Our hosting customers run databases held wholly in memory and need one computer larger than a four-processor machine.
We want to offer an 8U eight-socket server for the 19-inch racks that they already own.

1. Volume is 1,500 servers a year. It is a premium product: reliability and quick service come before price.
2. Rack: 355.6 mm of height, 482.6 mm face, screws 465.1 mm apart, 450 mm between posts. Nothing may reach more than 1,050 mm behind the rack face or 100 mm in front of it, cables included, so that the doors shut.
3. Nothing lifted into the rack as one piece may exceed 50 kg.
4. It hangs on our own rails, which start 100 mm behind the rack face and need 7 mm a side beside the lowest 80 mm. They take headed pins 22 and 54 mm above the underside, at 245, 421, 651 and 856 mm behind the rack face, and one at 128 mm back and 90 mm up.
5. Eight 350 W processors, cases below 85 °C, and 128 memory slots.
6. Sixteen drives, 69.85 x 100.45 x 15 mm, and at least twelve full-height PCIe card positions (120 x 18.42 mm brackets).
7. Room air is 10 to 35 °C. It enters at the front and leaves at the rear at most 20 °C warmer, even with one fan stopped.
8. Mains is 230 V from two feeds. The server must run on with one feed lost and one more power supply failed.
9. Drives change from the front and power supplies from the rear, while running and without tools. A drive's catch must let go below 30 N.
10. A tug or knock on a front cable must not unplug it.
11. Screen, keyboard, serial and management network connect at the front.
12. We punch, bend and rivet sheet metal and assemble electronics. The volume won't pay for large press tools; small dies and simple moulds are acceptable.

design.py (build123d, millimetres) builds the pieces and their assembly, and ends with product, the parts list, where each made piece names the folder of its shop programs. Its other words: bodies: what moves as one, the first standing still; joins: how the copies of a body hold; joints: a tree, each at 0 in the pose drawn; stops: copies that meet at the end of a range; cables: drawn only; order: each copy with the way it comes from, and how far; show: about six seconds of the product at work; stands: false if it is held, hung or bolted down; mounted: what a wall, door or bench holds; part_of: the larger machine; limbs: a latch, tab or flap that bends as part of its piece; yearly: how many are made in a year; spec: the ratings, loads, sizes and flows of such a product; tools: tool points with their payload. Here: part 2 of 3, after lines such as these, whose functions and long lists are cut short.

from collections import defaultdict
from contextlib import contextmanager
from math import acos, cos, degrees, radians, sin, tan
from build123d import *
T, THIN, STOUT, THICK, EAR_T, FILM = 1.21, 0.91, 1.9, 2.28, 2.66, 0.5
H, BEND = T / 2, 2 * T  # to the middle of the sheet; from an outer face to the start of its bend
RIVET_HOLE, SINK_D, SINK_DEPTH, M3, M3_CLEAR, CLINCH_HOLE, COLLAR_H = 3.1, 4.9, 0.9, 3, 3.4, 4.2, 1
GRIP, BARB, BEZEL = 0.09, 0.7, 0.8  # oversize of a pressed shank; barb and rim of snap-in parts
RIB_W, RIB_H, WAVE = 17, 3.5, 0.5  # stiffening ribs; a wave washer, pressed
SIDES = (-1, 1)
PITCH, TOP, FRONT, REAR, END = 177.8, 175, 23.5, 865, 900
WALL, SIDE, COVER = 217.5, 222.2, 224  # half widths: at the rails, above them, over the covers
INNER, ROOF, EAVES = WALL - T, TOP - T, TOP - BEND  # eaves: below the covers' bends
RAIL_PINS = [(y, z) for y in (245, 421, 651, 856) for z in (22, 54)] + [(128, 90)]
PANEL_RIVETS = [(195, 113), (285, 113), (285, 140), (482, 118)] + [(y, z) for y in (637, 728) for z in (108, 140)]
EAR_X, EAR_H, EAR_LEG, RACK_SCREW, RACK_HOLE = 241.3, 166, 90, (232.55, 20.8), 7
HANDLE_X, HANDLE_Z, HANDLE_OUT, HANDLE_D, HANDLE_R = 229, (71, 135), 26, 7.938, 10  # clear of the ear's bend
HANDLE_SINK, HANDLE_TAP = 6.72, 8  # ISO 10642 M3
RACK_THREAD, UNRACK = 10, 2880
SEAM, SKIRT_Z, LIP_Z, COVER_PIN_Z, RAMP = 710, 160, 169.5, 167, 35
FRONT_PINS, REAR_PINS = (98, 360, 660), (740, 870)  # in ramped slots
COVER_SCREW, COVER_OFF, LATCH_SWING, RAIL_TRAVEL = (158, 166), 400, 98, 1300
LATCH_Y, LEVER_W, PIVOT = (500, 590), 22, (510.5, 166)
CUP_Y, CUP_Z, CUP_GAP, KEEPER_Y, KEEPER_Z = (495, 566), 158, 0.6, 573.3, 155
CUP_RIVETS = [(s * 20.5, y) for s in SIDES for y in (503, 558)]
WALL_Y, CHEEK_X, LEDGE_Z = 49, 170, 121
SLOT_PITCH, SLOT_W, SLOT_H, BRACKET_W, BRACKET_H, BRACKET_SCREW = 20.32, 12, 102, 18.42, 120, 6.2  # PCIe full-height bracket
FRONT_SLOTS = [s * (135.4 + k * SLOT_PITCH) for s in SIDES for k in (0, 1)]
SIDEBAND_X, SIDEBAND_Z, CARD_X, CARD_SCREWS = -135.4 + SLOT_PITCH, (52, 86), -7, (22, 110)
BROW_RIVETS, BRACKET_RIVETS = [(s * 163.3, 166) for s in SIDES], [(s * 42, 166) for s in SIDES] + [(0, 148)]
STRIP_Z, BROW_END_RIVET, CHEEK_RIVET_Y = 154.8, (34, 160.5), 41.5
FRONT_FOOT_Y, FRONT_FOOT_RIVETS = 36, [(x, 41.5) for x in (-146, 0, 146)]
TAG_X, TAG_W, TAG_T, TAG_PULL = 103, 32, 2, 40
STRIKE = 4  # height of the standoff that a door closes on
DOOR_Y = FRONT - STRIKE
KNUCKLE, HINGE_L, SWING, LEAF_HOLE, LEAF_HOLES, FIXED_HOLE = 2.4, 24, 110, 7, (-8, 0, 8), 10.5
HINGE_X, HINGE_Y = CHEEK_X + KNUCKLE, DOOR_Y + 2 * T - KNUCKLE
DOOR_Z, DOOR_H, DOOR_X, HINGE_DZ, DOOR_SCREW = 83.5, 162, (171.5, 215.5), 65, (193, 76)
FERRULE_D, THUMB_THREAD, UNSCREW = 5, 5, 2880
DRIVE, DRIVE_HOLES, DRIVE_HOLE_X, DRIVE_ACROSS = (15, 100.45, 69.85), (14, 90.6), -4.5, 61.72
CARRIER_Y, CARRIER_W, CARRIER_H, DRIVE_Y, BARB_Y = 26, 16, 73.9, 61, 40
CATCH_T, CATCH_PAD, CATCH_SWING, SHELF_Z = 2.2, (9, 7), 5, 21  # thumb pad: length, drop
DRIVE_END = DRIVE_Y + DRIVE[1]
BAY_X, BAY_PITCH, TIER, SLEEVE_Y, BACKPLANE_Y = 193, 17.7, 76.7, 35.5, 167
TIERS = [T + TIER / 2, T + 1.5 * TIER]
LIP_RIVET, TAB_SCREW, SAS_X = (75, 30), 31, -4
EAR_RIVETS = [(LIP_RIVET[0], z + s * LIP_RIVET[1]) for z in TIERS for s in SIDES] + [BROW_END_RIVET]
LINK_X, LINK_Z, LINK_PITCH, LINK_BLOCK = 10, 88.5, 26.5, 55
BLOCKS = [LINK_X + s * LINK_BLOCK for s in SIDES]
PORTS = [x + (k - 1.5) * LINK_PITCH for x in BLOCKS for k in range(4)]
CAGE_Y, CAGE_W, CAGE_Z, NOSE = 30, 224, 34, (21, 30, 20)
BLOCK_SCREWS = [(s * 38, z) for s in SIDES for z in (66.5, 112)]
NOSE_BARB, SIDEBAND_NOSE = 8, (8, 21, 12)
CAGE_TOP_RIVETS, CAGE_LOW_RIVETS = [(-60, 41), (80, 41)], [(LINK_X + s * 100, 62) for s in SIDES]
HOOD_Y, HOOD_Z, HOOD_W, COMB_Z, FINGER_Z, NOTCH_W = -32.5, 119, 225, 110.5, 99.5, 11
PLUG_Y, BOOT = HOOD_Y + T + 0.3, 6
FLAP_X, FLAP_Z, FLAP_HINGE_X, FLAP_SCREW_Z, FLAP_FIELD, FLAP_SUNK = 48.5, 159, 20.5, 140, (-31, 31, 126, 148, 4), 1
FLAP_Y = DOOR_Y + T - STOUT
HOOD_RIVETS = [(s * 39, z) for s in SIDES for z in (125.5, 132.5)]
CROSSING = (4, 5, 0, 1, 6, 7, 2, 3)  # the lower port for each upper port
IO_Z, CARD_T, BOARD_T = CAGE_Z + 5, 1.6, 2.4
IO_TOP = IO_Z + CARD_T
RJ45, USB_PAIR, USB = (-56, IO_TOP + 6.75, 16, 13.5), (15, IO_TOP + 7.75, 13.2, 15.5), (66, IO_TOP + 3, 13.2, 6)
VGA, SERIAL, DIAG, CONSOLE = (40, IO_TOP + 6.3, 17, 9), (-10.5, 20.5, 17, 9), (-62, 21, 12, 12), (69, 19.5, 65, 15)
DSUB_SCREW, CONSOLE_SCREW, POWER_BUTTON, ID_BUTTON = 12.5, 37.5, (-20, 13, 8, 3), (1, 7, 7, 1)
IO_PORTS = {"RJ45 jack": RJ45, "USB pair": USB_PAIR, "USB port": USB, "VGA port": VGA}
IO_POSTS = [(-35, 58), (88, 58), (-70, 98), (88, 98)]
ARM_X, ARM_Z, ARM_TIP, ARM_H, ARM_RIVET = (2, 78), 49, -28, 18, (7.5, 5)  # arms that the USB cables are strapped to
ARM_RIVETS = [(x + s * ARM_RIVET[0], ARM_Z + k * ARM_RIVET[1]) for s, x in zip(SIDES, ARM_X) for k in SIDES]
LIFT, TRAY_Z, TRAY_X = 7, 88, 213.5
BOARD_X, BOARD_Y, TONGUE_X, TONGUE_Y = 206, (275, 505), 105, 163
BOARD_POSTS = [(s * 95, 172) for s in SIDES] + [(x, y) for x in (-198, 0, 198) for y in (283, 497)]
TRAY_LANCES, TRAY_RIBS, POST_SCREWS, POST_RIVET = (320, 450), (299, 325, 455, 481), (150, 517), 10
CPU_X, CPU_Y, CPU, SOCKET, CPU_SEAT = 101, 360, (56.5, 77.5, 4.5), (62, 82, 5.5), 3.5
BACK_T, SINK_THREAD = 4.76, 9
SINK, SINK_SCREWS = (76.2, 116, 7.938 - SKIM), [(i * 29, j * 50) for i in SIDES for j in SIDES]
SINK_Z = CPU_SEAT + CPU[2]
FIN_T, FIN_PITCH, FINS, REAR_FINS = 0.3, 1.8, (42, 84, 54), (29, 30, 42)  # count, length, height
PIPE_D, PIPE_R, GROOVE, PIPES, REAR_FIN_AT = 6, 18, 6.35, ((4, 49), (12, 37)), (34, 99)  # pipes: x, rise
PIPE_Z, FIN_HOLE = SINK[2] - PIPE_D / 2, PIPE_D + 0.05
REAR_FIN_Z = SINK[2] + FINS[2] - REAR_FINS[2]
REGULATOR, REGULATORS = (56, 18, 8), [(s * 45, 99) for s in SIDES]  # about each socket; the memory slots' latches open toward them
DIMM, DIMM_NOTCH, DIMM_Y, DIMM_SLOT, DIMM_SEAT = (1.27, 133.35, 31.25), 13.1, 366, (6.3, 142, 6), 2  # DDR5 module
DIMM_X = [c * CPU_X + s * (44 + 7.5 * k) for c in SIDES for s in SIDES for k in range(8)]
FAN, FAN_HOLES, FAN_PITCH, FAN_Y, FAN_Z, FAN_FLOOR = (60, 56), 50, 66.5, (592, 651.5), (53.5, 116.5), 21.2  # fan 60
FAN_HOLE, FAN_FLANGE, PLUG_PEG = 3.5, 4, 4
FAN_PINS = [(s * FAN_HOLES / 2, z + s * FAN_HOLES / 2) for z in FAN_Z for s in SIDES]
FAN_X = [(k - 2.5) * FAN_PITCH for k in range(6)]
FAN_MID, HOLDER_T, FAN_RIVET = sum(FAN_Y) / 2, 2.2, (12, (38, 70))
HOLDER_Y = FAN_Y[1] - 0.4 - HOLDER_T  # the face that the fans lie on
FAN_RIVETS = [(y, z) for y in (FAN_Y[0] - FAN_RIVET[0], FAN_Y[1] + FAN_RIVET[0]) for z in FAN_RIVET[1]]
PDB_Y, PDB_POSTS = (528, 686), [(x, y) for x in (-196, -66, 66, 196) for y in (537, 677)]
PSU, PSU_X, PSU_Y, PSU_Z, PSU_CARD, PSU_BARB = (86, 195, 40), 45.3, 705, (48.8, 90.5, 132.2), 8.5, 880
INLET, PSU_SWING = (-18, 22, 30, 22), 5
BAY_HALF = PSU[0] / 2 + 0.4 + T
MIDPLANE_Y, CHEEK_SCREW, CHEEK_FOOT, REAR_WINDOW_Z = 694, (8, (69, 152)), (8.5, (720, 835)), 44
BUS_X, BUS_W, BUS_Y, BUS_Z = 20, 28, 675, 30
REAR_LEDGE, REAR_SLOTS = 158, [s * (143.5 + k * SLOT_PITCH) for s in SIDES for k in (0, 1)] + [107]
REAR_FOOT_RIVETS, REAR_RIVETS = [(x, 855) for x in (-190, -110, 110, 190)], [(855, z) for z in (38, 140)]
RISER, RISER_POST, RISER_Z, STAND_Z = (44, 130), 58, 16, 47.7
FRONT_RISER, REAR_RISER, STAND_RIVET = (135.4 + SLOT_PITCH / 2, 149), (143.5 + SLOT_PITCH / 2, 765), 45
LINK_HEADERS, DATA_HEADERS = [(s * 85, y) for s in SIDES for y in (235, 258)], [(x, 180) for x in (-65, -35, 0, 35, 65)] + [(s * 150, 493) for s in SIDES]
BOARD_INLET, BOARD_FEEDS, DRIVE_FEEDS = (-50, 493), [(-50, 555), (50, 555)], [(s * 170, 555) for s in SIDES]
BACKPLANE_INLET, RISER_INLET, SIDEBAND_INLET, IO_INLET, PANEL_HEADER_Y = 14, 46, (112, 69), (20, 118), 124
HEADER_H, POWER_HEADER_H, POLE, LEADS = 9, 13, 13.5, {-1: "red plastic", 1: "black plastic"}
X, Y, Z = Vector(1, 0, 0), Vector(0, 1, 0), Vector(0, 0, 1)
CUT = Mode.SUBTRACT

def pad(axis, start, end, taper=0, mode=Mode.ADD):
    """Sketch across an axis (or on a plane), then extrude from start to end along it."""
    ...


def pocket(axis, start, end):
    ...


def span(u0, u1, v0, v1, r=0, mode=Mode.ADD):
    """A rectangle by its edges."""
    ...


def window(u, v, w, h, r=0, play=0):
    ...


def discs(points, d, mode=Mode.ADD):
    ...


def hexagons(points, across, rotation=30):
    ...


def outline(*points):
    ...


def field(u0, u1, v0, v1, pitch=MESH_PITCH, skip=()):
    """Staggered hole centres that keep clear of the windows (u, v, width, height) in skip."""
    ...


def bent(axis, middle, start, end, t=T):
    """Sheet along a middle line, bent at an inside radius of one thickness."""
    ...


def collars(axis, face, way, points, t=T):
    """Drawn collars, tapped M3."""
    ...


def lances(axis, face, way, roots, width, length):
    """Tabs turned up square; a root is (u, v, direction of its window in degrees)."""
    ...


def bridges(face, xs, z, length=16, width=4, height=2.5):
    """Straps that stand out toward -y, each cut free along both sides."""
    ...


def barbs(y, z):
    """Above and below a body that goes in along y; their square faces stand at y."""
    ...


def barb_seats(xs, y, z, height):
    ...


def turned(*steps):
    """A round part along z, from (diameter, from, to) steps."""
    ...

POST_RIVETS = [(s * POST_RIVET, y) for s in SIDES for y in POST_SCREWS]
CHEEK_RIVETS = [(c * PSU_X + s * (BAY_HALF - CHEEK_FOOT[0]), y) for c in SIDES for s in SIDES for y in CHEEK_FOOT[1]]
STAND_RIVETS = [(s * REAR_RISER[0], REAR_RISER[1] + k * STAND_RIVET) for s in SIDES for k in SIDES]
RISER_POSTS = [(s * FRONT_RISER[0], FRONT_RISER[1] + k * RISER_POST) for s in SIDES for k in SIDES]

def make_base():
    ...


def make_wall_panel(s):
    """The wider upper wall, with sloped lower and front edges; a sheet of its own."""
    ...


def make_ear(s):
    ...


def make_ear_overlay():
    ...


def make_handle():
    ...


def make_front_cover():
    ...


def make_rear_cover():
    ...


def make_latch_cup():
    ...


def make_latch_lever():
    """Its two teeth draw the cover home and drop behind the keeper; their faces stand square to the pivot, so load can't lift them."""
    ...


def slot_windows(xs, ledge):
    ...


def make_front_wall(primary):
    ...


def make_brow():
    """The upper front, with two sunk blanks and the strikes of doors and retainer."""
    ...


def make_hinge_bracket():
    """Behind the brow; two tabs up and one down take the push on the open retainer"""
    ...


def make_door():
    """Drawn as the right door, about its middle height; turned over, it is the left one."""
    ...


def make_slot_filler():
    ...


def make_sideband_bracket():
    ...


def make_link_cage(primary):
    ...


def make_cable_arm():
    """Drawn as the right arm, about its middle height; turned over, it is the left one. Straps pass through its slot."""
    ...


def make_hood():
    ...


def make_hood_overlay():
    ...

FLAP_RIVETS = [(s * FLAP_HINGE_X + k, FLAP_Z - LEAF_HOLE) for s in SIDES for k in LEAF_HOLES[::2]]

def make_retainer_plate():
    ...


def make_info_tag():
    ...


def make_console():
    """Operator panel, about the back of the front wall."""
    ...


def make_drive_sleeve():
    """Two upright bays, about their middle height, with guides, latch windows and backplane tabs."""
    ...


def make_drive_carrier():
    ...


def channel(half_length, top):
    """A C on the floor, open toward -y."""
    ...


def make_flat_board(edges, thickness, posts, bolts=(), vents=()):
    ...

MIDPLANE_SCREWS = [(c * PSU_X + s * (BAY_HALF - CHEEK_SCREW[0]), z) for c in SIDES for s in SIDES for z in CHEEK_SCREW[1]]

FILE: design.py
def make_io_board():
    return make_flat_board((-78, 96, CAGE_Y + 3, 130), CARD_T, IO_POSTS)


def make_sideband_card():
    return make_flat_board((WALL_Y + 4, 125, 15, 116), CARD_T, [(WALL_Y + T + 8, z) for z in CARD_SCREWS])

def make_riser():
    return make_flat_board((-RISER[0] / 2, RISER[0] / 2, -RISER[1] / 2, RISER[1] / 2), CARD_T, [(0, s * RISER_POST) for s in SIDES])


def make_riser_stand():
    with BuildPart() as part:
        channel(RISER[1] / 2, STAND_Z + T)
        with pocket("z", T, 2 * T):
            discs([(s * STAND_RIVET, 0) for s in SIDES], RIVET_HOLE)
        with pocket("z", STAND_Z, STAND_Z + T):
            discs([(s * RISER_POST, 0) for s in SIDES], CLINCH_HOLE)
    return part.part


def make_busbar():
    y, z = MIDPLANE_Y - BOARD_T - THICK / 2, LIFT + BOARD_T + THICK / 2
    with BuildPart() as part:
        bent("x", [(BUS_Y - 10, z), (y, z), (y, BUS_Z + 10)], -BUS_W / 2, BUS_W / 2, THICK)
        with pocket("z", z - THICK, z + THICK):
            discs([(0, BUS_Y)], 4.5)
        with pocket("y", y - THICK, y + THICK):
            discs([(0, BUS_Z)], 4.5)
    return part.part


def make_supply_cheek(s):
    """Half of a three-high supply cage, about the cage's middle; lances carry the supplies."""
    x, face, start, end = s * (BAY_HALF - H), s * (BAY_HALF - T), MIDPLANE_Y + BEND, END - 5
    with BuildPart() as part:
        bent("y", [(x, REAR_WINDOW_Z), (x, ROOF - H), (s * 0.3, ROOF - H)], start, end)
        bent("y", [(x, REAR_WINDOW_Z + 1), (x, T + H), (x - s * 14, T + H)], start, REAR - 18)
        for z in CHEEK_SCREW[1]:
            bent("z", [(x, start + 4), (x, MIDPLANE_Y + H), (x - s * 12.5, MIDPLANE_Y + H)], z - 6, z + 6)
        collars("y", MIDPLANE_Y + T, 1, [(s * (BAY_HALF - CHEEK_SCREW[0]), z) for z in CHEEK_SCREW[1]])
        lances("x", face, -s, [(y, z - H, 90) for y in (735, 830) for z in PSU_Z], 26, 8)
        with pocket("z", T, 2 * T):
            discs([(s * (BAY_HALF - CHEEK_FOOT[0]), y) for y in CHEEK_FOOT[1]], RIVET_HOLE)
        with pocket("x", face, face + s * T):
            for z in PSU_Z:
                span(PSU_BARB - 6, PSU_BARB + 0.7, z + 7, z + 21)
    return part.part


def make_rear_wall():
    y, x, bay, ledge = REAR - H, INNER - H, PSU_X + BAY_HALF + 0.3, REAR_LEDGE + H
    with BuildPart() as part:
        bent("z", [(-x, REAR - 16), (-x, y), (x, y), (x, REAR - 16)], T + BEND, REAR_LEDGE - T)
        bent("x", [(y, 8), (y, T + H), (REAR - 16, T + H)], 4 - INNER, INNER - 4)
        with pocket("y", REAR - T, REAR):
            span(-bay, bay, REAR_WINDOW_Z, TOP)
        for s in SIDES:
            bent("x", [(y, ledge - 6), (y, ledge), (END - T - H, ledge), (END - T - H, ROOF - 2)], s * bay, s * (INNER - 4))
        collars("z", REAR_LEDGE, -1, [(u, REAR - T + BRACKET_SCREW) for u in REAR_SLOTS])
        collars("y", END - 2 * T, -1, [(s * COVER_SCREW[0], COVER_SCREW[1]) for s in SIDES])
        with pocket("z", T, 2 * T):
            discs(REAR_FOOT_RIVETS, RIVET_HOLE)
        with pocket("x", -INNER, INNER):
            discs(REAR_RIVETS, RIVET_HOLE)
        bridges(REAR - T, REAR_SLOTS, REAR_LEDGE + T - BRACKET_H + 4)  # over the brackets' tips
        with pocket("y", REAR - T, REAR):  # round vents
            slot_windows(REAR_SLOTS, REAR_LEDGE)
            discs(field(-207, 207, 9.5, 38, 6.25) + field(-208, 208, 48, 151, 6.25, [(0, 100, 2 * bay, 200)] + [(u, 100, 10, 200) for u in REAR_SLOTS]), 5)
    return part.part


# ---------------------------------------------------------------- bought parts, outsides only
def make_rivet(grip=2 * T, flush=False):
    with BuildPart() as part:
        add(turned((3, 0, -grip), (4.4, -grip, -grip - 1.2)))
        with pad("z", 0, -SINK_DEPTH if flush else 0.8, taper=45 if flush else 30):
            Circle((SINK_D if flush else 5.5) / 2)
    return part.part


def make_screw(d, length):
    """ISO 7045 pan head."""
    head, height = {2.9: (5.5, 2.4), 3: (5.6, 2.4), 4: (8, 3.1)}[d]
    with BuildPart() as part:
        add(turned((d, -length, 0), (head, 0, height)))
        fillet(part.edges().sort_by(Axis.Z)[-1], height / 2)
        with pocket("z", height, height - 1.2):
            Rectangle(d, 0.7)
            Rectangle(0.7, d)
    return part.part


def make_countersunk_screw():
    with BuildPart() as part:
        add(turned((M3, -8, 0)))
        with pad("z", 0, -1.86, taper=45):
            Circle(HANDLE_SINK / 2)
    return part.part


def make_jack_screw():
    with BuildPart() as part:
        with pad("z", 0, 4.8):
            hexagons([(0, 0)], 4.75)
        add(turned((M3, -6, 0)))
        with pocket("z", 4.8, 0.8):
            Circle(M3 / 2)
    return part.part


def make_ring(*steps, bore):
    with BuildPart() as part:
        add(turned(*steps))
        with pocket("z", -50, 50):
            Circle(bore / 2)
    return part.part


def make_knob(d, start, end, *steps, skirt=0):
    with BuildPart() as part:
        add(turned((d, start, end)))
        fillet(part.edges().sort_by(Axis.Z)[-1], 1.5)
        if skirt:
            with pocket("z", start, start + skirt):
                Circle(3.85)
        add(turned(*steps))
        with pocket("z", end, end - 1):
            RegularPolygon(1.8, 6)
    return part.part


def make_hinge_half(moving):
    """Stock stop hinge, standing at 90 degrees; a heel ends its swing."""
    k, half, clear = KNUCKLE, HINGE_L / 2, KNUCKLE + 0.15
    with BuildPart() as part:
        with pad("z", -half, half):
            span(0, LEAF_HOLE + 4, k - T, k) if moving else span(-k, T - k, 0, FIXED_HOLE + 4.5)
            Circle(k)
        for start, end in ((-half, -6), (6, half)) if moving else ((-6.1, 6.1),):
            with pocket("z", start, end):
                Circle(clear)
        if moving:
            with pad("z", -6, 6), Locations(Rot(0, 0, degrees(acos(-k / clear)) + SWING)):
                span(0, k + 0.9, 0, 1)
            with pocket("z", -half, half):
                Circle(1.05)
            with pocket("y", k - T, k):
                discs([(LEAF_HOLE, z) for z in LEAF_HOLES], RIVET_HOLE)
        else:
            add(turned((2, -half, half)))
            with pocket("x", -k, T - k):
                discs([(FIXED_HOLE, 0)], RIVET_HOLE)
    return part.part


def make_block(w, h, y0, y1, mouth=None, r=0):
    """A connector body along y, with a mouth (width, height, depth) at y0."""
    with BuildPart() as part:
        with pad("y", y0, y1):
            window(0, 0, w, h, r)
        if mouth:
            way = 1 if y1 > y0 else -1
            with pocket("y", y0, y0 + way * mouth[2]):
                Rectangle(*mouth[:2])
            with pad("y", y0, y0 + way * 0.9, taper=45, mode=CUT):
                Rectangle(mouth[0] + min(1.9, w - mouth[0] - 0.6), mouth[1] + min(1.9, h - mouth[1] - 0.6))
    return part.part


def make_link_plug():
    with BuildPart() as part:
        with pad("y", PLUG_Y, CAGE_Y):
            RectangleRounded(LINK_PITCH - 0.7, 36, 1)
        with pad("y", CAGE_Y, CAGE_Y + NOSE[2]):
            Rectangle(*NOSE[:2])
        with pad("y", PLUG_Y, PLUG_Y - BOOT, taper=15):
            Circle(8)
        with pad("y", HOOD_Y, PLUG_Y + 25):  # the latch's tab; a hood that is leant on lands here
            span(-4.5, 4.5, 18, COMB_Z - LINK_Z - 0.7)
        barbs(CAGE_Y + NOSE_BARB, NOSE[1] / 2)
    return part.part

def make_link_block():
    ports = [x - BLOCKS[0] for x in PORTS[:4]]
    with BuildPart() as part:
        with pad("y", CAGE_Y + T, CAGE_Y + 26):
            span(-52.5, 52.5, BLOCK_SCREWS[0][1] - 4, BLOCK_SCREWS[1][1] + 4)
        with pocket("y", CAGE_Y, CAGE_Y + NOSE[2]):
            for x in ports:
                window(x, LINK_Z, *NOSE[:2], play=0.1)
        barb_seats(ports, CAGE_Y + NOSE_BARB, LINK_Z, NOSE[1])
        with pocket("y", CAGE_Y, CAGE_Y + 9):
            discs(BLOCK_SCREWS, M3)
    return part.part


def make_sideband_plug():
    with BuildPart() as part:
        with pad("y", 22, WALL_Y):
            RectangleRounded(13, 31, 2)
        with pad("y", 22, 14, taper=8):
            RectangleRounded(12, 20, 5)
        with pad("y", WALL_Y, WALL_Y + SIDEBAND_NOSE[2]):
            Rectangle(*SIDEBAND_NOSE[:2])
        barbs(WALL_Y + NOSE_BARB, SIDEBAND_NOSE[1] / 2)
    return part.part


def make_sideband_socket():
    w, h, depth = SIDEBAND_NOSE
    with BuildPart() as part:
        add(make_block(-2 * (CARD_X + CARD_T), 25, WALL_Y + T + THIN, WALL_Y + 24, (w + 0.2, h + 0.2, depth - T - THIN)))
        barb_seats([0], WALL_Y + NOSE_BARB, 0, h)
    return part.part


def make_rj45():
    """RJ45 jack: 11.9 x 6.8, latch slots 6.3 and 4.06."""
    with BuildPart() as part:
        add(make_block(*RJ45[2:], CAGE_Y - 0.5, CAGE_Y + 21))
        with pocket("y", CAGE_Y - 1, CAGE_Y + 10.5):
            span(-5.95, 5.95, -4.8, 2)
            span(-3.15, 3.15, 2, 3.6)
            span(-2.03, 2.03, 3.6, 5.2)
        with pocket("y", CAGE_Y + 1.9, CAGE_Y + 10.5):
            span(-3.15, 3.15, 3.6, 5.2)
    return part.part


def make_usb(port, rows):
    with BuildPart() as part:
        add(make_block(*port[2:], CAGE_Y - 0.5, CAGE_Y + 15))
        with pocket("y", CAGE_Y - 1, CAGE_Y + 8):
            for z in rows:
                window(0, z, 12.3, 5.1)
                span(-5.5, 5.5, z + 0.2, z + 2, mode=CUT)
    return part.part


def make_dsub():
    """D-sub, shell E, about the back of its panel."""
    with BuildPart() as part:
        add(make_block(31, 12.6, 0, 10))
        with BuildSketch(Plane.XZ) as shell:
            Trapezoid(*SERIAL[2:], 80, rotation=180)
            fillet(shell.vertices(), 2)
        extrude(amount=6)
        with pocket("y", -6, -2):
            discs(field(-5.5, 5.6, -1.4, 1.5, 2.75), 1.1)
        with pocket("y", 0, 7):
            discs([(s * DSUB_SCREW, 0) for s in SIDES], M3)
    return part.part


def make_panel_part(w, h, r, proud, panel, mouth=None):
    """A switch or socket that snaps into a panel from the front, about the panel's back."""
    inset = BEZEL + 0.1
    with BuildPart() as part:
        add(make_block(w, h, -panel - proud, -panel, mouth, r))
        add(make_block(w - 2 * inset, h - 2 * inset, -panel, 8, r=r))
        barbs(0, h / 2 - inset)
    return part.part

def make_drive():
    with BuildPart() as part:
        add(make_block(DRIVE[0], DRIVE[2], DRIVE_Y, DRIVE_END))
        with pocket("y", DRIVE_END, DRIVE_END - 5):
            span(-DRIVE[0], SAS_X + 3.5, -22, 22)
            span(SAS_X - 0.6, SAS_X + 0.6, -19, 19, mode=CUT)
        for s in SIDES:
            with pocket("z", s * DRIVE[2] / 2, s * (DRIVE[2] / 2 - 2.4)):
                discs([(DRIVE_HOLE_X, DRIVE_END - y) for y in DRIVE_HOLES], M3)
        with pocket("x", -DRIVE[0] / 2, 3 - DRIVE[0] / 2):
            discs([(DRIVE_END - y, s * DRIVE_ACROSS / 2) for y in DRIVE_HOLES for s in SIDES], M3)
    return part.part


def make_slab(size, seat=None):
    """A body that stands on z = 0, with a seat (width, length, floor) in its top."""
    with BuildPart() as part:
        with pad("z", 0, size[2]):
            Rectangle(*size[:2])
        if seat:
            with pocket("z", seat[2], size[2]):
                Rectangle(*seat[:2])
    return part.part


def make_dimm():
    with BuildPart() as part:
        add(make_slab(DIMM))
        with pocket("z", DIMM_NOTCH, DIMM_NOTCH + 3), GridLocations(1, DIMM[1], 1, 2):
            Rectangle(3, 4.2)
    return part.part


def make_dimm_slot():
    """Its end latches reach into the module's notches."""
    latch = DIMM_SEAT + DIMM_NOTCH
    with BuildPart() as part:
        add(make_slab(DIMM_SLOT))
        with pad("z", 0, latch + 2.5), GridLocations(1, DIMM_SLOT[1] - 6, 1, 2):
            Rectangle(DIMM_SLOT[0], 6)
        with pocket("z", DIMM_SEAT, latch):
            Rectangle(*DIMM[:2])
        with pocket("z", latch, latch + 2.5):
            Rectangle(DIMM[0], DIMM[1] - 2 * BARB)
    return part.part


def make_heat_pipe(s, x, rise):
    y, end = REAR_FIN_AT[1], REAR_FIN_AT[0] + REAR_FINS[0] * FIN_PITCH + 1
    with BuildPart() as part:
        with BuildLine():
            FilletPolyline((s * x, -40, 0), (s * x, y, 0), (s * x, y, rise), (s * end, y, rise), radius=PIPE_R)
        with BuildSketch(Plane.XZ.offset(40)):
            discs([(s * x, 0)], PIPE_D)
        sweep()
    return part.part


def make_fan():
    with BuildPart() as part:
        for y in (0, FAN_FLANGE - FAN[1]):
            with pad("y", y, y - FAN_FLANGE):
                RectangleRounded(FAN[0], FAN[0], 4)
                Circle(FAN[0] / 2 - 1.5, mode=CUT)
                with GridLocations(FAN_HOLES, FAN_HOLES, 2, 2):
                    Circle(FAN_HOLE / 2, mode=CUT)
        with pad("y", 0, -FAN[1]):
            Circle(FAN[0] / 2 - 0.7)
            Circle(FAN[0] / 2 - 1.5, mode=CUT)
            Circle(15)
        with pad("y", -FAN[1] / 2 - 3, -FAN[1] / 2 + 3), PolarLocations(21.5, 5):
            Rectangle(15, 2)
    return part.part


def make_fan_plug():
    with BuildPart() as part:
        with pad("z", 2, 11):
            span(-6, 6, -10, 0)
        with pad("y", 0, HOLDER_T):
            discs([(0, 7.5)], PLUG_PEG - 0.1)
        with pad("y", HOLDER_T - 1, HOLDER_T, taper=25):
            discs([(0, 7.5)], PLUG_PEG + 1)
        with pocket("z", 2, 7):
            window(0, -5, 7.4, 4.4)
        with pad("z", 2, 3.5, taper=45, mode=CUT):
            window(0, -5, 10.4, 7.4)
    return part.part


def make_fan_header():
    with BuildPart() as part:
        add(make_slab((12, 9, 2)))
        add(make_slab((7, 4, 6.5)))
    return part.part


def make_supply():
    """Sealed supply, about its middle line at its underside: card edge, fan, C14 inlet and handle."""
    (w, length, h), end = PSU, PSU_Y + PSU[1]
    with BuildPart() as part:
        with pad("y", PSU_Y, end):
            span(-w / 2, w / 2, 0, h, 1.2)
        with pad("y", PSU_Y, MIDPLANE_Y + 3):
            window(0, PSU_CARD, 60, CARD_T)
        with pocket("y", end, end - 18):
            discs([(23, 20)], 35)
            discs([(23, 20)], 18, CUT)
        with pocket("y", end, end - 20):
            window(*INLET)
        with pad("x", 0, 4):
            span(end - 1, end + 24, 3, h - 3, 1)
            span(end, end + 20, 7, h - 7, 3, CUT)
        with pocket("z", 6, 22):
            span(-w / 2, 7 - w / 2, PSU_BARB - 30, end)
    return part.part


def make_supply_inlet():
    """C14: recess 24.25 x 16.3, pins 2 x 4 and 14 apart, earth 4 off and 3 longer."""
    (x, z), floor = INLET[:2], END - 18
    with BuildPart() as part:
        with pad("y", END - 20, END):
            window(*INLET)
        with pocket("y", floor, END):
            window(x, z, 24.25, 16.3)
        for u, v, length in ((-7, -2, 12), (7, -2, 12), (0, 2, 15)):
            with pad("y", floor, floor + length):
                window(x + u, z + v, 2, 4)
    return part.part


def make_supply_latch():
    x, y = -PSU[0] / 2, PSU_BARB
    with BuildPart() as part:
        with pad("z", 8, 20):
            outline((x, y - 30), (x, y - 5), (x - 2, y - 1), (x - 2, y), (x, y), (x, END + 14), (x + 0.6, END + 14), (x + 0.6, y - 30))
    return part.part


# ---------------------------------------------------------------- assembly
PLACES, BODIES, STEPS = defaultdict(list), defaultdict(list, frame=[]), [[]]
JOINS, JOINTS, STOPS, LIMBS, CABLES = [], [], [], [], []
HOME = Location()
UNRACKED = {f"secondary {hand} rack screw": UNRACK for hand in ("left", "right")}


def facing(point, way):
    return Location(Plane(point, z_dir=way))


def on(axis, value, points):
    """Sketch points, put back in space at a value along the axis."""
    k = "xyz".index(axis)
    return [(*p[:k], value, *p[k:]) for p in points]


def step(names, way, travel):
    STEPS[-1].append({"put": names, "from": list(way), "travel": travel} if way else {"put": names})


@contextmanager
def group(name, way=None, travel=200):
    """What is put inside is built aside, and then goes in as one."""
    STEPS.append([])
    yield
    steps = STEPS.pop()
    STEPS[-1].append({"group": name, "steps": steps})
    step(["@" + name], way, travel)

class Chassis:
    """Puts one chassis together, and notes each copy's place, body and joins."""

    def __init__(self, name, level):
        self.name, self.level, self.primary = name, level, level == 0
        self.frame = self.body = "frame" if self.primary else name
        self.uncovered = UNRACKED | {"secondary": RAIL_TRAVEL} if self.primary else {}  # the upper chassis is drawn out first
        self.unlatched = self.uncovered | {f"{name} latch": LATCH_SWING}
        self.opened = self.unlatched | {f"{name} front cover": COVER_OFF}

    def point(self, x, y, z):
        return [x, y, z + self.level]

    def copy(self, piece, places):
        first = len(PLACES[piece])
        PLACES[piece] += [Pos(0, 0, self.level) * p for p in places]
        names = [f"{piece}-{k + 1}" for k in range(first, len(PLACES[piece]))]
        BODIES[self.body] += names
        return names

    def put(self, piece, places=(HOME,), way=None, travel=200, join=None):
        names = self.copy(piece, places)
        step(names, way, travel)
        JOINS.extend([name, *join] for name in names if join)
        return names

    def one(self, piece, place=HOME, way=None, travel=200, join=None):
        return self.put(piece, [place], way, travel, join)[0]

    def fasten(self, piece, points, way, travel=12, press=None):
        """Fasteners that come from the side of their heads; pins and nuts that are pressed clinch themselves in"""
        return self.put(piece, [facing(p, way) for p in points], way, travel, press and (press, "press"))

    def standoffs(self, length, points, way, sheet):
        self.put(f"Standoff {length}", [facing(p, way) for p in points], -way, length + 2, (sheet, "press"))

    @contextmanager
    def moving(self, name):
        outer, self.body = self.body, f"{self.name} {name}"
        yield self.body
        self.body = outer

    def joint(self, body, kind, at, axis, end, parent=None, stops=(), **more):
        JOINTS.append({"name": body, "type": kind, "on": parent or self.frame, "moves": body, "at": self.point(*at), "axis": list(axis), "range": [0, end], **more})
        STOPS.extend({"joint": body, "at": value, "between": pair} for value, pair in zip((0, end), stops))

    def cable(self, d, leaves, enters, *points, finish="black rubber"):
        """A cable through points, with the directions at its two ends."""
        ways = [leaves, *[(Vector(c) - Vector(a)).normalized() for a, c in zip(points, points[2:])], enters]
        CABLES.append({"d": d, "finish": finish, "through": [[self.body, self.point(*p), list(way)] for p, way in zip(points, ways)]})

    def thumbscrew(self, name, point, way, sheet, pieces=("Ferrule", "Thumbscrew"), turn=UNSCREW, pitch=0.5, **more):
        """A captive screw in its ferrule; gives the joint value that frees it."""
        parent, names = self.body, self.copy(pieces[0], [facing(point, way)])
        JOINS.append([names[0], sheet, "press"])  # the ferrule is clinched into the sheet
        with self.moving(name) as body:
            names += self.copy(pieces[1], [facing(point, way)])
        step(names, way, 20)
        self.joint(body, "screw", point, way, turn, parent, [names], pitch=pitch, **more)
        return {body: turn}

    def hinges(self, places):
        """Stock hinges, whose moving leaves belong to the present body."""
        for place in places:
            moving, body, self.body = self.copy("Hinge leaf", [place]), self.body, self.frame
            pair, self.body = moving + self.copy("Hinge butt", [place]), body
            step(pair, Y, 30)
        return pair

    def shell(self):
        self.base = self.one("Base")
        self.standoffs(LIFT, on("z", 0, BOARD_POSTS + PDB_POSTS), Z, self.base)
        self.standoffs(RISER_Z, on("z", 0, RISER_POSTS), Z, self.base)
        self.put("Tray post", [Pos(0, y) * Rot(0, 0, turn) for y, turn in zip(POST_SCREWS, (0, 180))], Z)
        stands = self.put("Riser stand", [Pos(s * REAR_RISER[0], REAR_RISER[1]) * Rot(0, 0, s * 90) for s in SIDES], Z)
        self.fasten("Flush rivet", on("z", 0, POST_RIVETS + STAND_RIVETS), -Z)
        for s, stand in zip(SIDES, stands):
            self.standoffs(5, [(s * REAR_RISER[0], REAR_RISER[1] + k * RISER_POST, STAND_Z) for k in SIDES], Z, stand)
        self.one("Rear wall", way=Y, travel=60)
        self.fasten("Flush rivet", on("z", 0, REAR_FOOT_RIVETS), -Z)
        self.connectors = {}
        for s in SIDES:
            self.fasten("Rail pin", on("x", s * WALL, RAIL_PINS), s * X, press=self.base)
            self.fasten("Flush rivet", on("x", s * WALL, REAR_RIVETS), s * X)
            with group(f"{self.name} drive cage {s + 2}", -Y):
                for z in TIERS:
                    self.one("Drive sleeve", Pos(0, 0, z) * Rot(0, 90 - s * 90, 0), Z, 80)
                with group(f"{self.name} drive backplane {s + 2}", Y, 30):
                    board = self.one("Drive backplane", Pos(s * BAY_X, BACKPLANE_Y, T + TIER) * Rot(-90, 0, 0))
                    for k in SIDES:
                        for z in TIERS:
                            self.connectors[s, k, z] = self.one("Drive connector", Pos(s * BAY_X + k * BAY_PITCH / 2 + SAS_X, 0, z), -Y, 20, (board, "solder"))
                self.fasten("Screw M3x6", [(s * BAY_X, BACKPLANE_Y + BOARD_T, z + k * TAB_SCREW) for z in TIERS for k in SIDES], Y)

    def front(self):
        with self.moving("tag") as body:
            tag = self.one("Info tag", way=Z)
        with group(f"{self.name} front wall", Z):
            wall = self.one("Port wall" if self.primary else "Blank wall")
            if self.primary:
                self.console(wall)
        self.joint(body, "slide", (TAG_X, WALL_Y, T), -Y, TAG_PULL, stops=[[tag, wall]] * 2)
        self.fasten("Flush rivet", on("z", 0, FRONT_FOOT_RIVETS), -Z)
        for s in SIDES:
            self.fasten("Rivet", [(s * (CHEEK_X - T), CHEEK_RIVET_Y, z) for z in TIERS], -s * X)
        with group(f"{self.name} link module", -Y, 140):
            cage = self.one("Port cage" if self.primary else "Blank cage")
            if self.primary:
                self.io_board(cage)
            self.receptacles = self.put("Link receptacle", [Pos(x, 0, 0) for x in BLOCKS], Y, 100)
            self.fasten("Screw M3x6", [(x + u, CAGE_Y, z) for x in BLOCKS for u, z in BLOCK_SCREWS], -Y)
        self.fasten("Rivet", on("z", CAGE_Z + T, CAGE_LOW_RIVETS), Z)
        with group(f"{self.name} brow", -Y, 60):
            brow = self.one("Brow")
            self.standoffs(STRIKE, [(s * DOOR_SCREW[0], FRONT + T, DOOR_Z + DOOR_SCREW[1]) for s in SIDES], -Y, brow)
            self.standoffs(STRIKE - FLAP_SUNK, [(0, FRONT + T, FLAP_SCREW_Z)], -Y, brow)
            self.one("Hinge bracket", way=Y, travel=40)
            self.fasten("Retainer rivet", on("y", FRONT, BRACKET_RIVETS), -Y)
        self.fasten("Rivet", on("y", FRONT, BROW_RIVETS), -Y)
        self.fasten("Rivet", on("z", LEDGE_Z + T, CAGE_TOP_RIVETS), Z)
        for s, hand in zip(SIDES, ("Left", "Right")):
            with group(f"{self.name} ear {s + 2}", s * X, 40):
                ear = self.one(f"{hand} ear")
                self.one("Ear overlay", Pos(0, -FILM / 2, 0) * Rot(0, 0, 90 - s * 90), -Y, 10, (ear, "glue"))
                self.one("Handle", Pos(s * HANDLE_X, 0, 0), -Y, 20)
                self.fasten("Handle screw", [(s * HANDLE_X, EAR_T, z) for z in HANDLE_Z], Y)
            self.thumbscrew(f"{hand.lower()} rack screw", (s * RACK_SCREW[0], 0, RACK_SCREW[1]), -Y, ear, ("Rack ferrule", "Rack screw"), UNRACK, 1, hosted=True)
            self.fasten("Ear rivet", on("x", s * (WALL + EAR_T), EAR_RIVETS), s * X)
            self.one(f"{hand} wall panel", way=s * X, travel=30)
            self.fasten("Rivet", on("x", s * (WALL + T), PANEL_RIVETS), s * X)

    def console(self, wall):
        back, (x, z) = WALL_Y + T, CONSOLE[:2]
        panel = self.one("Operator panel", Pos(x, back, z), Y, 30)
        self.fasten("Panel screw", [(x + s * CONSOLE_SCREW, WALL_Y, z) for s in SIDES], -Y)
        for piece, button in (("Power button", POWER_BUTTON), ("Locator button", ID_BUTTON)):
            self.one(piece, Pos(x + button[0], back + 1.5, z), -Y, 20, (panel, "snap"))
        self.one("Diagnostics port", Pos(DIAG[0], back, DIAG[1]), -Y, 20, (wall, "snap"))
        self.one("Serial port", Pos(SERIAL[0], back, SERIAL[1]), Y, 20)
        self.fasten("Jack screw", [(SERIAL[0] + s * DSUB_SCREW, WALL_Y, SERIAL[1]) for s in SIDES], -Y)
        for u, v, depth in ((*DIAG[:2], 8), (*SERIAL[:2], 10), (x + POWER_BUTTON[0], z, 9.5), (x + ID_BUTTON[0], z, 9.5)):
            self.cable(3, Y, -Z, (u, back + depth, v), (u, 125, v), (u, 140, IO_TOP), (u, 132, IO_TOP + 16), (u, PANEL_HEADER_Y, IO_TOP + 6))

    def io_board(self, cage):
        self.standoffs(5, on("z", CAGE_Z, IO_POSTS), Z, cage)
        with group("I/O board", Y, 110):
            board = self.one("IO board", Pos(0, 0, IO_Z))
            for piece, port in IO_PORTS.items():
                self.one(piece, Pos(port[0], CAGE_Y + T if port is VGA else 0, port[1]), Z, 20, (board, "solder"))
        self.fasten("Screw M3x5", on("z", IO_TOP, IO_POSTS), Z)
        self.fasten("Jack screw", [(VGA[0] + s * DSUB_SCREW, CAGE_Y, VGA[1]) for s in SIDES], -Y)
        self.put("Cable arm", [Pos(x, 0, ARM_Z) * Rot(0, 90 - s * 90, 0) for s, x in zip(SIDES, ARM_X)], -Y, 70)
        self.fasten("Retainer rivet", on("y", CAGE_Y - STOUT, ARM_RIVETS), -Y)

    def power(self):
        top = LIFT + BOARD_T
        for c in SIDES:
            for s, hand in zip(SIDES, ("Left", "Right")):
                self.one(f"{hand} supply cheek", Pos(c * PSU_X, 0, 0), Z)
        self.fasten("Flush rivet", on("z", 0, CHEEK_RIVETS), -Z)
        with group(f"{self.name} midplane", -Y, 20):
            board = self.one("Supply backplane", Pos(0, MIDPLANE_Y, 0) * Rot(90, 0, 0))
            self.fasten("Bus nut", [(s * BUS_X, MIDPLANE_Y, BUS_Z) for s in SIDES], Y, press=board)
            self.sockets = {(s, z): self.one("Supply connector", Pos(s * PSU_X, 0, z + PSU_CARD), Y, 20, (board, "solder")) for s in SIDES for z in PSU_Z}
        self.fasten("Screw M3x6", on("y", MIDPLANE_Y - BOARD_T, MIDPLANE_SCREWS), -Y)
        with group(f"{self.name} power board", Z):
            board = self.one("Power board", Pos(0, 0, LIFT))
            self.fasten("Bus nut", [(s * BUS_X, BUS_Y, LIFT) for s in SIDES], -Z, press=board)
            self.headers = self.put("Fan header", [Pos(x, HOLDER_Y - 5, top) for x in FAN_X], Z, 10, (board, "solder"))
        self.fasten("Screw M3x6", on("z", top, PDB_POSTS), Z)
        self.put("Busbar", [Pos(s * BUS_X, 0, 0) for s in SIDES], Z - Y * 0.2)
        for seat, way in ((Vector(0, BUS_Y, top + THICK), Z), (Vector(0, MIDPLANE_Y - BOARD_T - THICK, BUS_Z), -Y)):
            for piece, lift in (("Bus washer", 0), ("Screw M4x8", WAVE)):
                self.fasten(piece, [seat + X * s * BUS_X + way * lift for s in SIDES], way)

    def cards(self):
        for (x, y), z, turn in ((FRONT_RISER, RISER_Z, 0), (REAR_RISER, STAND_Z + 5, 180)):
            self.put("Riser", [Pos(s * x, y, z) * Rot(0, 0, turn) for s in SIDES], Z)
            self.fasten("Screw M3x5", [(s * x, y + k * RISER_POST, z + CARD_T) for s in SIDES for k in SIDES], Z)
        front, rear = Pos(0, WALL_Y + T, LEDGE_Z + T), Pos(0, REAR - T, REAR_LEDGE + T) * Rot(0, 0, 180)
        self.put("Slot filler", [Pos(x, 0, 0) * front for x in FRONT_SLOTS] + [Pos(x, 0, 0) * rear for x in REAR_SLOTS], Z)
        x = SIDEBAND_X + CARD_X
        with group(f"{self.name} sideband card", Z):
            card = self.one("Sideband card", Plane.YZ.offset(x).location)
            self.sidebands = self.put("Sideband socket", [Pos(SIDEBAND_X, 0, z) for z in SIDEBAND_Z], X, 20, (card, "solder"))
            self.one("Sideband bracket", Pos(SIDEBAND_X, 0, 0) * front, -Y, 30)
            self.fasten("Screw M3x5", [(x + CARD_T, WALL_Y + T + 8, z) for z in CARD_SCREWS], X)
        self.fasten("Screw M3x5", [(u, WALL_Y + T - BRACKET_SCREW, LEDGE_Z + T + THIN) for u in FRONT_SLOTS + [SIDEBAND_X]], Z)
        self.fasten("Screw M3x5", [(u, REAR - T + BRACKET_SCREW, REAR_LEDGE + T + THIN) for u in REAR_SLOTS], Z)

    def heat_sink(self, name, at, piped):
        with group(name, Z, 90):
            base = self.one("Pipe base" if piped else "Sink base", at)
            across = Plane((0, 0, 0), x_dir=Y, z_dir=X).location
            for s, hand in zip(SIDES, ("left", "right")) if piped else ():
                pipes = [self.one(f"{size} heat pipe {hand}", at * Pos(0, 0, PIPE_Z), Z, 70, (base, "solder")) for size in ("Short", "Long")]
                x = s * (REAR_FIN_AT[0] + REAR_FINS[0] * FIN_PITCH / 2) - ((REAR_FINS[0] - 1) * FIN_PITCH + FIN_T) / 2
                fins = self.one("Rear fins", at * Pos(x, REAR_FIN_AT[1] - REAR_FINS[1] / 2, REAR_FIN_Z) * across, s * X, 60)
                JOINS.extend([fins, pipe, "solder"] for pipe in pipes)
            self.one("Sink fins", at * Pos(-((FINS[0] - 1) * FIN_PITCH + FIN_T) / 2, -FINS[1] / 2, SINK[2]) * across, Z, 70, (base, "solder"))

    def processors(self, floor):
        z, name = floor + LIFT, f"{self.name} {'upper' if floor else 'lower'}"
        top = z + BOARD_T
        with group(f"{name} board", Z):
            board = self.one("Processor board", Pos(0, 0, z))
            for x in DIMM_X:
                slot = self.one("Memory slot", Pos(x, DIMM_Y, top), Z, 30, (board, "solder"))
                self.one("Memory module", Pos(x, DIMM_Y, top + DIMM_SEAT), Z, 30, (slot, "snap"))
            for s in SIDES:
                at = Pos(s * CPU_X, CPU_Y, top)
                self.one("Processor socket", at, Z, 20, (board, "solder"))
                for u, v in REGULATORS:
                    regulator = self.one("Regulator", at * Pos(u, v), Z, 20, (board, "solder"))
                    self.one("Regulator sink", at * Pos(u, v, REGULATOR[2]), Z, 20, (regulator, "glue"))
                self.one("Back plate", at * Pos(0, 0, -BOARD_T - BACK_T), -Z, 10)
                self.one("Bolster", at, Z, 40)
                self.one("Processor", at * Pos(0, 0, CPU_SEAT), Z, 40)
                self.heat_sink(f"{name} sink {s + 2}", at * Pos(0, 0, SINK_Z), floor > 0)
                self.put("Sink spring", [at * Pos(x, y, SINK_Z + SINK[2]) for x, y in SINK_SCREWS], Z, 70)
                self.put("Sink screw", [at * Pos(x, y, THICK) for x, y in SINK_SCREWS], Z, 80)
        self.fasten("Screw M3x6", on("z", top, BOARD_POSTS), Z)
        self.one("Air baffle", Pos(0, 0, top), Z, join=(board, "rests"))

    def boards(self):
        self.processors(0)
        with group(f"{self.name} tray", Z):
            self.standoffs(LIFT, on("z", TRAY_Z, BOARD_POSTS), Z, self.one("Tray"))
        self.fasten("Screw M3x5", [(0, y, TRAY_Z + T) for y in POST_SCREWS], Z)
        self.processors(TRAY_Z)

    def fans(self):
        self.put("Fan wall", [Pos(0, FAN_MID, 0) * Rot(0, 0, turn) for turn in (0, 180)], Z)
        for s in SIDES:
            self.fasten("Flush rivet", on("x", s * WALL, FAN_RIVETS), s * X)
        for k, (x, header) in enumerate(zip(FAN_X, self.headers)):
            with self.moving(f"fan module {k + 1}") as body, group(body, Z):
                holder = self.one("Fan holder", Pos(x, HOLDER_Y, 0))
                self.put("Fan", [Pos(x, HOLDER_Y, z) for z in FAN_Z], -Y, 70)
                self.fasten("Fan rivet", [(x + u, HOLDER_Y + HOLDER_T, z) for u, z in FAN_PINS], Y)
                plug = self.one("Fan plug", Pos(x, HOLDER_Y, LIFT + BOARD_T), -Y, 20, (holder, "snap"))
                self.fan_leads(x)
            self.joint(body, "slide", (x, FAN_MID, 85), Z, 170, stops=[[plug, header]], comes_out=True, holds_by="hand", after=self.opened)

    def fan_leads(self, x):
        """The upper fan's pair passes beside the lower fan; no leads for speed control"""
        (lower, upper), r, end = FAN_Z, FAN[0] / 2, LIFT + BOARD_T + 11
        for s, finish in LEADS.items():
            y, out = HOLDER_Y - 45 + 2 * s, (r - 0.7) * cos(radians(45))
            for side, run in ((-1, [(out, lower - out)]), (1, [(out, upper - out), (r - 2, lower + 15), (r, lower), (r - 2, lower - 15), (out, lower - r + 5)])):
                points = [(x + side * u, y, z) for u, z in run] + [(x + side * 12, y, end), (x + side * 9, HOLDER_Y - 20, end + s), (x + 3 * s + side, HOLDER_Y - 10, end - 2)]
                self.cable(1.2, -Z, Y, *points, finish=finish)

    def supplies(self):
        for k, ((s, z), socket) in enumerate(self.sockets.items()):
            with self.moving(f"supply {k + 1}") as body:
                supply, inlet = (self.copy(piece, [Pos(s * PSU_X, 0, z)])[0] for piece in ("Power supply", "Supply inlet"))
            with self.moving(f"supply latch {k + 1}") as latch:
                leaf = self.copy("Supply latch", [Pos(s * PSU_X, 0, z)])[0]
            step([supply, inlet, leaf], Y, 220)
            self.joint(body, "slide", (s * PSU_X, END, z), Y, 220, stops=[[supply, socket]], comes_out=True, after={latch: PSU_SWING})
            self.joint(latch, "hinge", (s * PSU_X - PSU[0] / 2 + 0.6, PSU_BARB - 30, z + 14), -Z, PSU_SWING, body, flexes=leaf)

    def bays(self):
        for s, hand in zip(SIDES, ("left", "right")):
            for n, (z, k) in enumerate((z, k) for z in TIERS for k in SIDES):
                at, top = Pos(s * BAY_X + k * BAY_PITCH / 2, 0, z), CARRIER_H / 2
                with self.moving(f"{hand} drive {n + 1}") as body, group(body, -Y, 160):
                    carrier = self.one("Drive carrier", at)
                    drive = self.one("Drive", at, X, 20, (carrier, "snap"))
                LIMBS.append({"name": f"{body} catch", "of": carrier, "box": [[-9, CARRIER_Y - 1, top - 10], [9, DRIVE_Y - 2.5, top + 2]], "at": self.point(at.position.X, DRIVE_Y - 2.5, z + top - CATCH_T / 2), "axis": [1, 0, 0], "range": [0, CATCH_SWING]})
                self.joint(body, "slide", at.position, -Y, 160, stops=[[drive, self.connectors[s, k, z]]], comes_out=True, after={f"{self.name} {hand} door": SWING, f"{body} catch": CATCH_SWING})
            turn = Pos(0, 0, DOOR_Z) * Rot(0, 90 - s * 90, 0)
            with self.moving(f"{hand} door") as body:
                with group(body, -Y, 60):
                    door = self.one("Door", turn)
                    pair = self.hinges([turn * Pos(HINGE_X, HINGE_Y, k * HINGE_DZ) for k in SIDES])
                    self.fasten("Rivet", [(s * (HINGE_X + LEAF_HOLE), DOOR_Y, DOOR_Z + k * HINGE_DZ) for k in SIDES], -Y)
                free = self.thumbscrew(f"{hand} door screw", (s * DOOR_SCREW[0], DOOR_Y, DOOR_Z + DOOR_SCREW[1]), -Y, door)
            self.fasten("Rivet", [(s * (CHEEK_X - T), HINGE_Y + FIXED_HOLE, DOOR_Z + k * HINGE_DZ) for k in SIDES], -s * X)
            self.joint(body, "hinge", (s * HINGE_X, HINGE_Y, DOOR_Z), -s * Z, SWING, after=free)
            STOPS.append({"joint": body, "at": SWING, "between": pair})

    def links(self):
        for k, x in enumerate(PORTS):
            self.one("Link plug", Pos(x, 0, LINK_Z), -Y, 60, (self.receptacles[k // 4], "snap"))
        for z, socket in zip(SIDEBAND_Z, self.sidebands):
            self.one("Sideband plug", Pos(SIDEBAND_X, 0, z), -Y, 60, (socket, "snap"))
        with self.moving("retainer") as body:
            with group(body, -Y, 100):
                plate = self.one("Retainer plate")
                pair = self.hinges([Pos(s * FLAP_HINGE_X, HINGE_Y, FLAP_Z) * Rot(0, 90, 0) for s in SIDES])
                hood = self.one("Retainer hood", way=-Y, travel=20)
                self.fasten("Retainer rivet", on("y", FLAP_Y, FLAP_RIVETS) + on("y", FLAP_Y - T, HOOD_RIVETS), -Y)
                self.one("Hood overlay", way=-Y, travel=10, join=(hood, "glue"))
            free = self.thumbscrew("retainer screw", (0, FLAP_Y + FLAP_SUNK, FLAP_SCREW_Z), -Y, plate)
        self.fasten("Retainer rivet", [(s * FLAP_HINGE_X, HINGE_Y + FIXED_HOLE, FLAP_Z + KNUCKLE) for s in SIDES], Z)
        self.joint(body, "hinge", (0, HINGE_Y, FLAP_Z), -X, SWING, after=free, holds_by="hand")
        STOPS.append({"joint": body, "at": SWING, "between": pair})

    def cover(self, piece, pins):
        cover = self.one(piece)
        for s in SIDES:
            self.fasten("Cover pin", [(s * COVER, y, COVER_PIN_Z) for y in pins], s * X, press=cover)
        return cover

    def covers(self):
        back, forth = (Vector(0, s * cos(radians(RAMP)), sin(radians(RAMP))) for s in (1, -1))
        with self.moving("rear cover") as body:
            with group(body, back, 60):
                cover = self.cover("Rear cover", REAR_PINS)
            free = [self.thumbscrew(f"cover screw {s + 2}", (s * COVER_SCREW[0], END, COVER_SCREW[1]), Y, cover, on=self.frame, comes_out=True) for s in SIDES]
        self.joint(body, "slide", (0, SEAM, TOP), back, COVER_OFF, stops=[[cover, self.base]], comes_out=True, holds_by="hand", after=self.uncovered | free[0] | free[1])
        half = LEVER_W / 2 + CUP_GAP
        with self.moving("front cover") as body, group(body, forth, 60):
            cover = self.cover("Front cover", FRONT_PINS)
            with group(f"{self.name} latch", -Z, 40):
                cup = self.one("Latch cup")
                with self.moving("latch") as latch:
                    lever = self.one("Latch lever", way=Z, travel=40)
                washers = self.put("Latch washer", [facing((s * half, *PIVOT), -s * X) for s in SIDES], Z, 20)
                self.fasten("Latch pin", [(half + T, *PIVOT)], X, 35)
            self.fasten("Flush rivet", on("z", TOP, CUP_RIVETS), Z)
        self.joint(latch, "hinge", (0, *PIVOT), X, LATCH_SWING, body, [[lever, cup], [lever, cover]], holds_by=[washers[0], lever], after=self.uncovered)
        self.joint(body, "slide", (0, 360, TOP), forth, COVER_OFF, stops=[[cover, self.base]], comes_out=True, holds_by="hand", after=self.unlatched)

    def wiring(self):  # the inner cables' routes
        low, high, heavy = LIFT + BOARD_T + HEADER_H, TRAY_Z + LIFT + BOARD_T + HEADER_H, POWER_HEADER_H - HEADER_H
        for k, (x, y) in enumerate(sorted(LINK_HEADERS)):
            for port, rise, z in ((PORTS[2 * k], 60, low), (PORTS[2 * k + 1], 135, high)):
                self.cable(7, Y, -Z, (port, CAGE_Y + 26, LINK_Z), (port, 135, rise), (x, y - 25, z + 30), (x, y, z))
        for (x, y), z in zip(BOARD_FEEDS, (low, high)):
            for s, finish in LEADS.items():
                u, v = BOARD_INLET[0] + s * POLE, BOARD_INLET[1]
                self.cable(9, Z, -Z, (x + s * POLE, y, low + heavy), (u, y - 30, z + 35), (u, v, z + heavy), finish=finish)
        left, sideband, middle, io, right, *rear = DATA_HEADERS
        for s, feed, front, back in zip(SIDES, DRIVE_FEEDS, (left, right), rear):
            wall, (x, y), (u, v) = s * (BOARD_X + 5), FRONT_RISER, REAR_RISER
            self.cable(6, Z, -Y, (*feed, low + heavy), (wall, 520, 40), (wall, 470, 40), (wall, 240, 40), (s * BAY_X + BACKPLANE_INLET, BACKPLANE_Y + BOARD_T + HEADER_H, TIERS[0]))
            self.cable(6, Z, -Y, (*front, high), (s * 110, 215, 135), (s * BAY_X + BACKPLANE_INLET, BACKPLANE_Y + BOARD_T + HEADER_H, TIERS[1]))
            self.cable(6, Z, -Z, (*front, low), (s * 110, 200, 50), (s * x, y + RISER_INLET, RISER_Z + CARD_T + HEADER_H))
            self.cable(6, Z, -Z, (*back, low), (s * 195, 520, 30), (wall, 560, 5), (wall, 600, 5), (wall, 660, 5), (wall, 695, 10), (s * 190, 705, 75), (s * u, v - RISER_INLET, STAND_Z + 5 + CARD_T + HEADER_H))
        self.cable(5, Z, -X, (*sideband, low), (-70, 125, 62), (SIDEBAND_X + CARD_X + CARD_T + HEADER_H, *SIDEBAND_INLET))
        self.cable(5, Z, -Z, (*middle, low), (-32, 172, 50), (-32, 134, 70), (-32, 134, 115), (*middle, high))
        if self.primary:
            self.cable(5, Z, -Z, (*io, low), (io[0], 145, 70), (*IO_INLET, IO_TOP + HEADER_H))

    def build(self):
        with group(self.name, None if self.primary else -Y, 1000):
            for stage in (self.shell, self.front, self.power, self.cards, self.boards, self.fans, self.supplies, self.bays, self.links, self.wiring, self.covers):
                stage()

def outer_cable(d, start, end, reach):
    """A cable that leaves one plug, hangs at y = reach, and enters the other."""
    start, end = Vector(start), Vector(end)
    run = (end - start).normalized()
    hang = [["frame", [p.X, reach, p.Z], list(run)] for p in (start + (end - start) * share for share in (0.25, 0.75))]
    CABLES.append({"d": d, "finish": "black rubber", "through": [["secondary", list(start), list(-Y)], *hang, ["frame", list(end), list(Y)]]})


Chassis("primary", 0).build()
Chassis("secondary", PITCH).build()
JOINTS.insert(0, {"name": "secondary", "type": "slide", "on": "frame", "moves": "secondary", "at": [0, REAR / 2, PITCH + 38], "axis": list(-Y),
                  "range": [0, RAIL_TRAVEL], "hosted": True, "comes_out": True, "after": UNRACKED})  # on the rack's rails; its ten cables are unplugged first
for upper, lower in enumerate(CROSSING):
    outer_cable(10, (PORTS[upper], PLUG_Y - BOOT, PITCH + LINK_Z), (PORTS[lower], PLUG_Y - BOOT, LINK_Z), -72 if lower < 4 else -59)
for z, reach in zip(SIDEBAND_Z, (-50, -80)):
    outer_cable(9, (SIDEBAND_X, 14, PITCH + z), (SIDEBAND_X, 14, z), reach)


def copies(piece, shape):
    return [place * shape for place in PLACES[piece]]


if __name__ == "__main__":
    assembly = Compound(children=[
        *copies("Base", make_base()),  # Base
        *copies("Left wall panel", make_wall_panel(-1)),  # Left wall panel
        *copies("Right wall panel", make_wall_panel(1)),  # Right wall panel
        *copies("Left ear", make_ear(-1)),  # Left ear
        *copies("Right ear", make_ear(1)),  # Right ear
        *copies("Ear overlay", make_ear_overlay()),  # Ear overlay
        *copies("Handle", make_handle()),  # Handle
        *copies("Front cover", make_front_cover()),  # Front cover
        *copies("Rear cover", make_rear_cover()),  # Rear cover
        *copies("Latch cup", make_latch_cup()),  # Latch cup
        *copies("Latch lever", make_latch_lever()),  # Latch lever
        *copies("Port wall", make_front_wall(True)),  # Port wall
        *copies("Blank wall", make_front_wall(False)),  # Blank wall
        *copies("Brow", make_brow()),  # Brow
        *copies("Hinge bracket", make_hinge_bracket()),  # Hinge bracket
        *copies("Door", make_door()),  # Door
        *copies("Slot filler", make_slot_filler()),  # Slot filler
        *copies("Sideband bracket", make_sideband_bracket()),  # Sideband bracket
        *copies("Port cage", make_link_cage(True)),  # Port cage
        *copies("Blank cage", make_link_cage(False)),  # Blank cage
        *copies("Cable arm", make_cable_arm()),  # Cable arm
        *copies("Retainer hood", make_hood()),  # Retainer hood
        *copies("Hood overlay", make_hood_overlay()),  # Hood overlay
        *copies("Retainer plate", make_retainer_plate()),  # Retainer plate
        *copies("Info tag", make_info_tag()),  # Info tag
        *copies("Operator panel", make_console()),  # Operator panel
        *copies("Drive sleeve", make_drive_sleeve()),  # Drive sleeve
        *copies("Drive carrier", make_drive_carrier()),  # Drive carrier
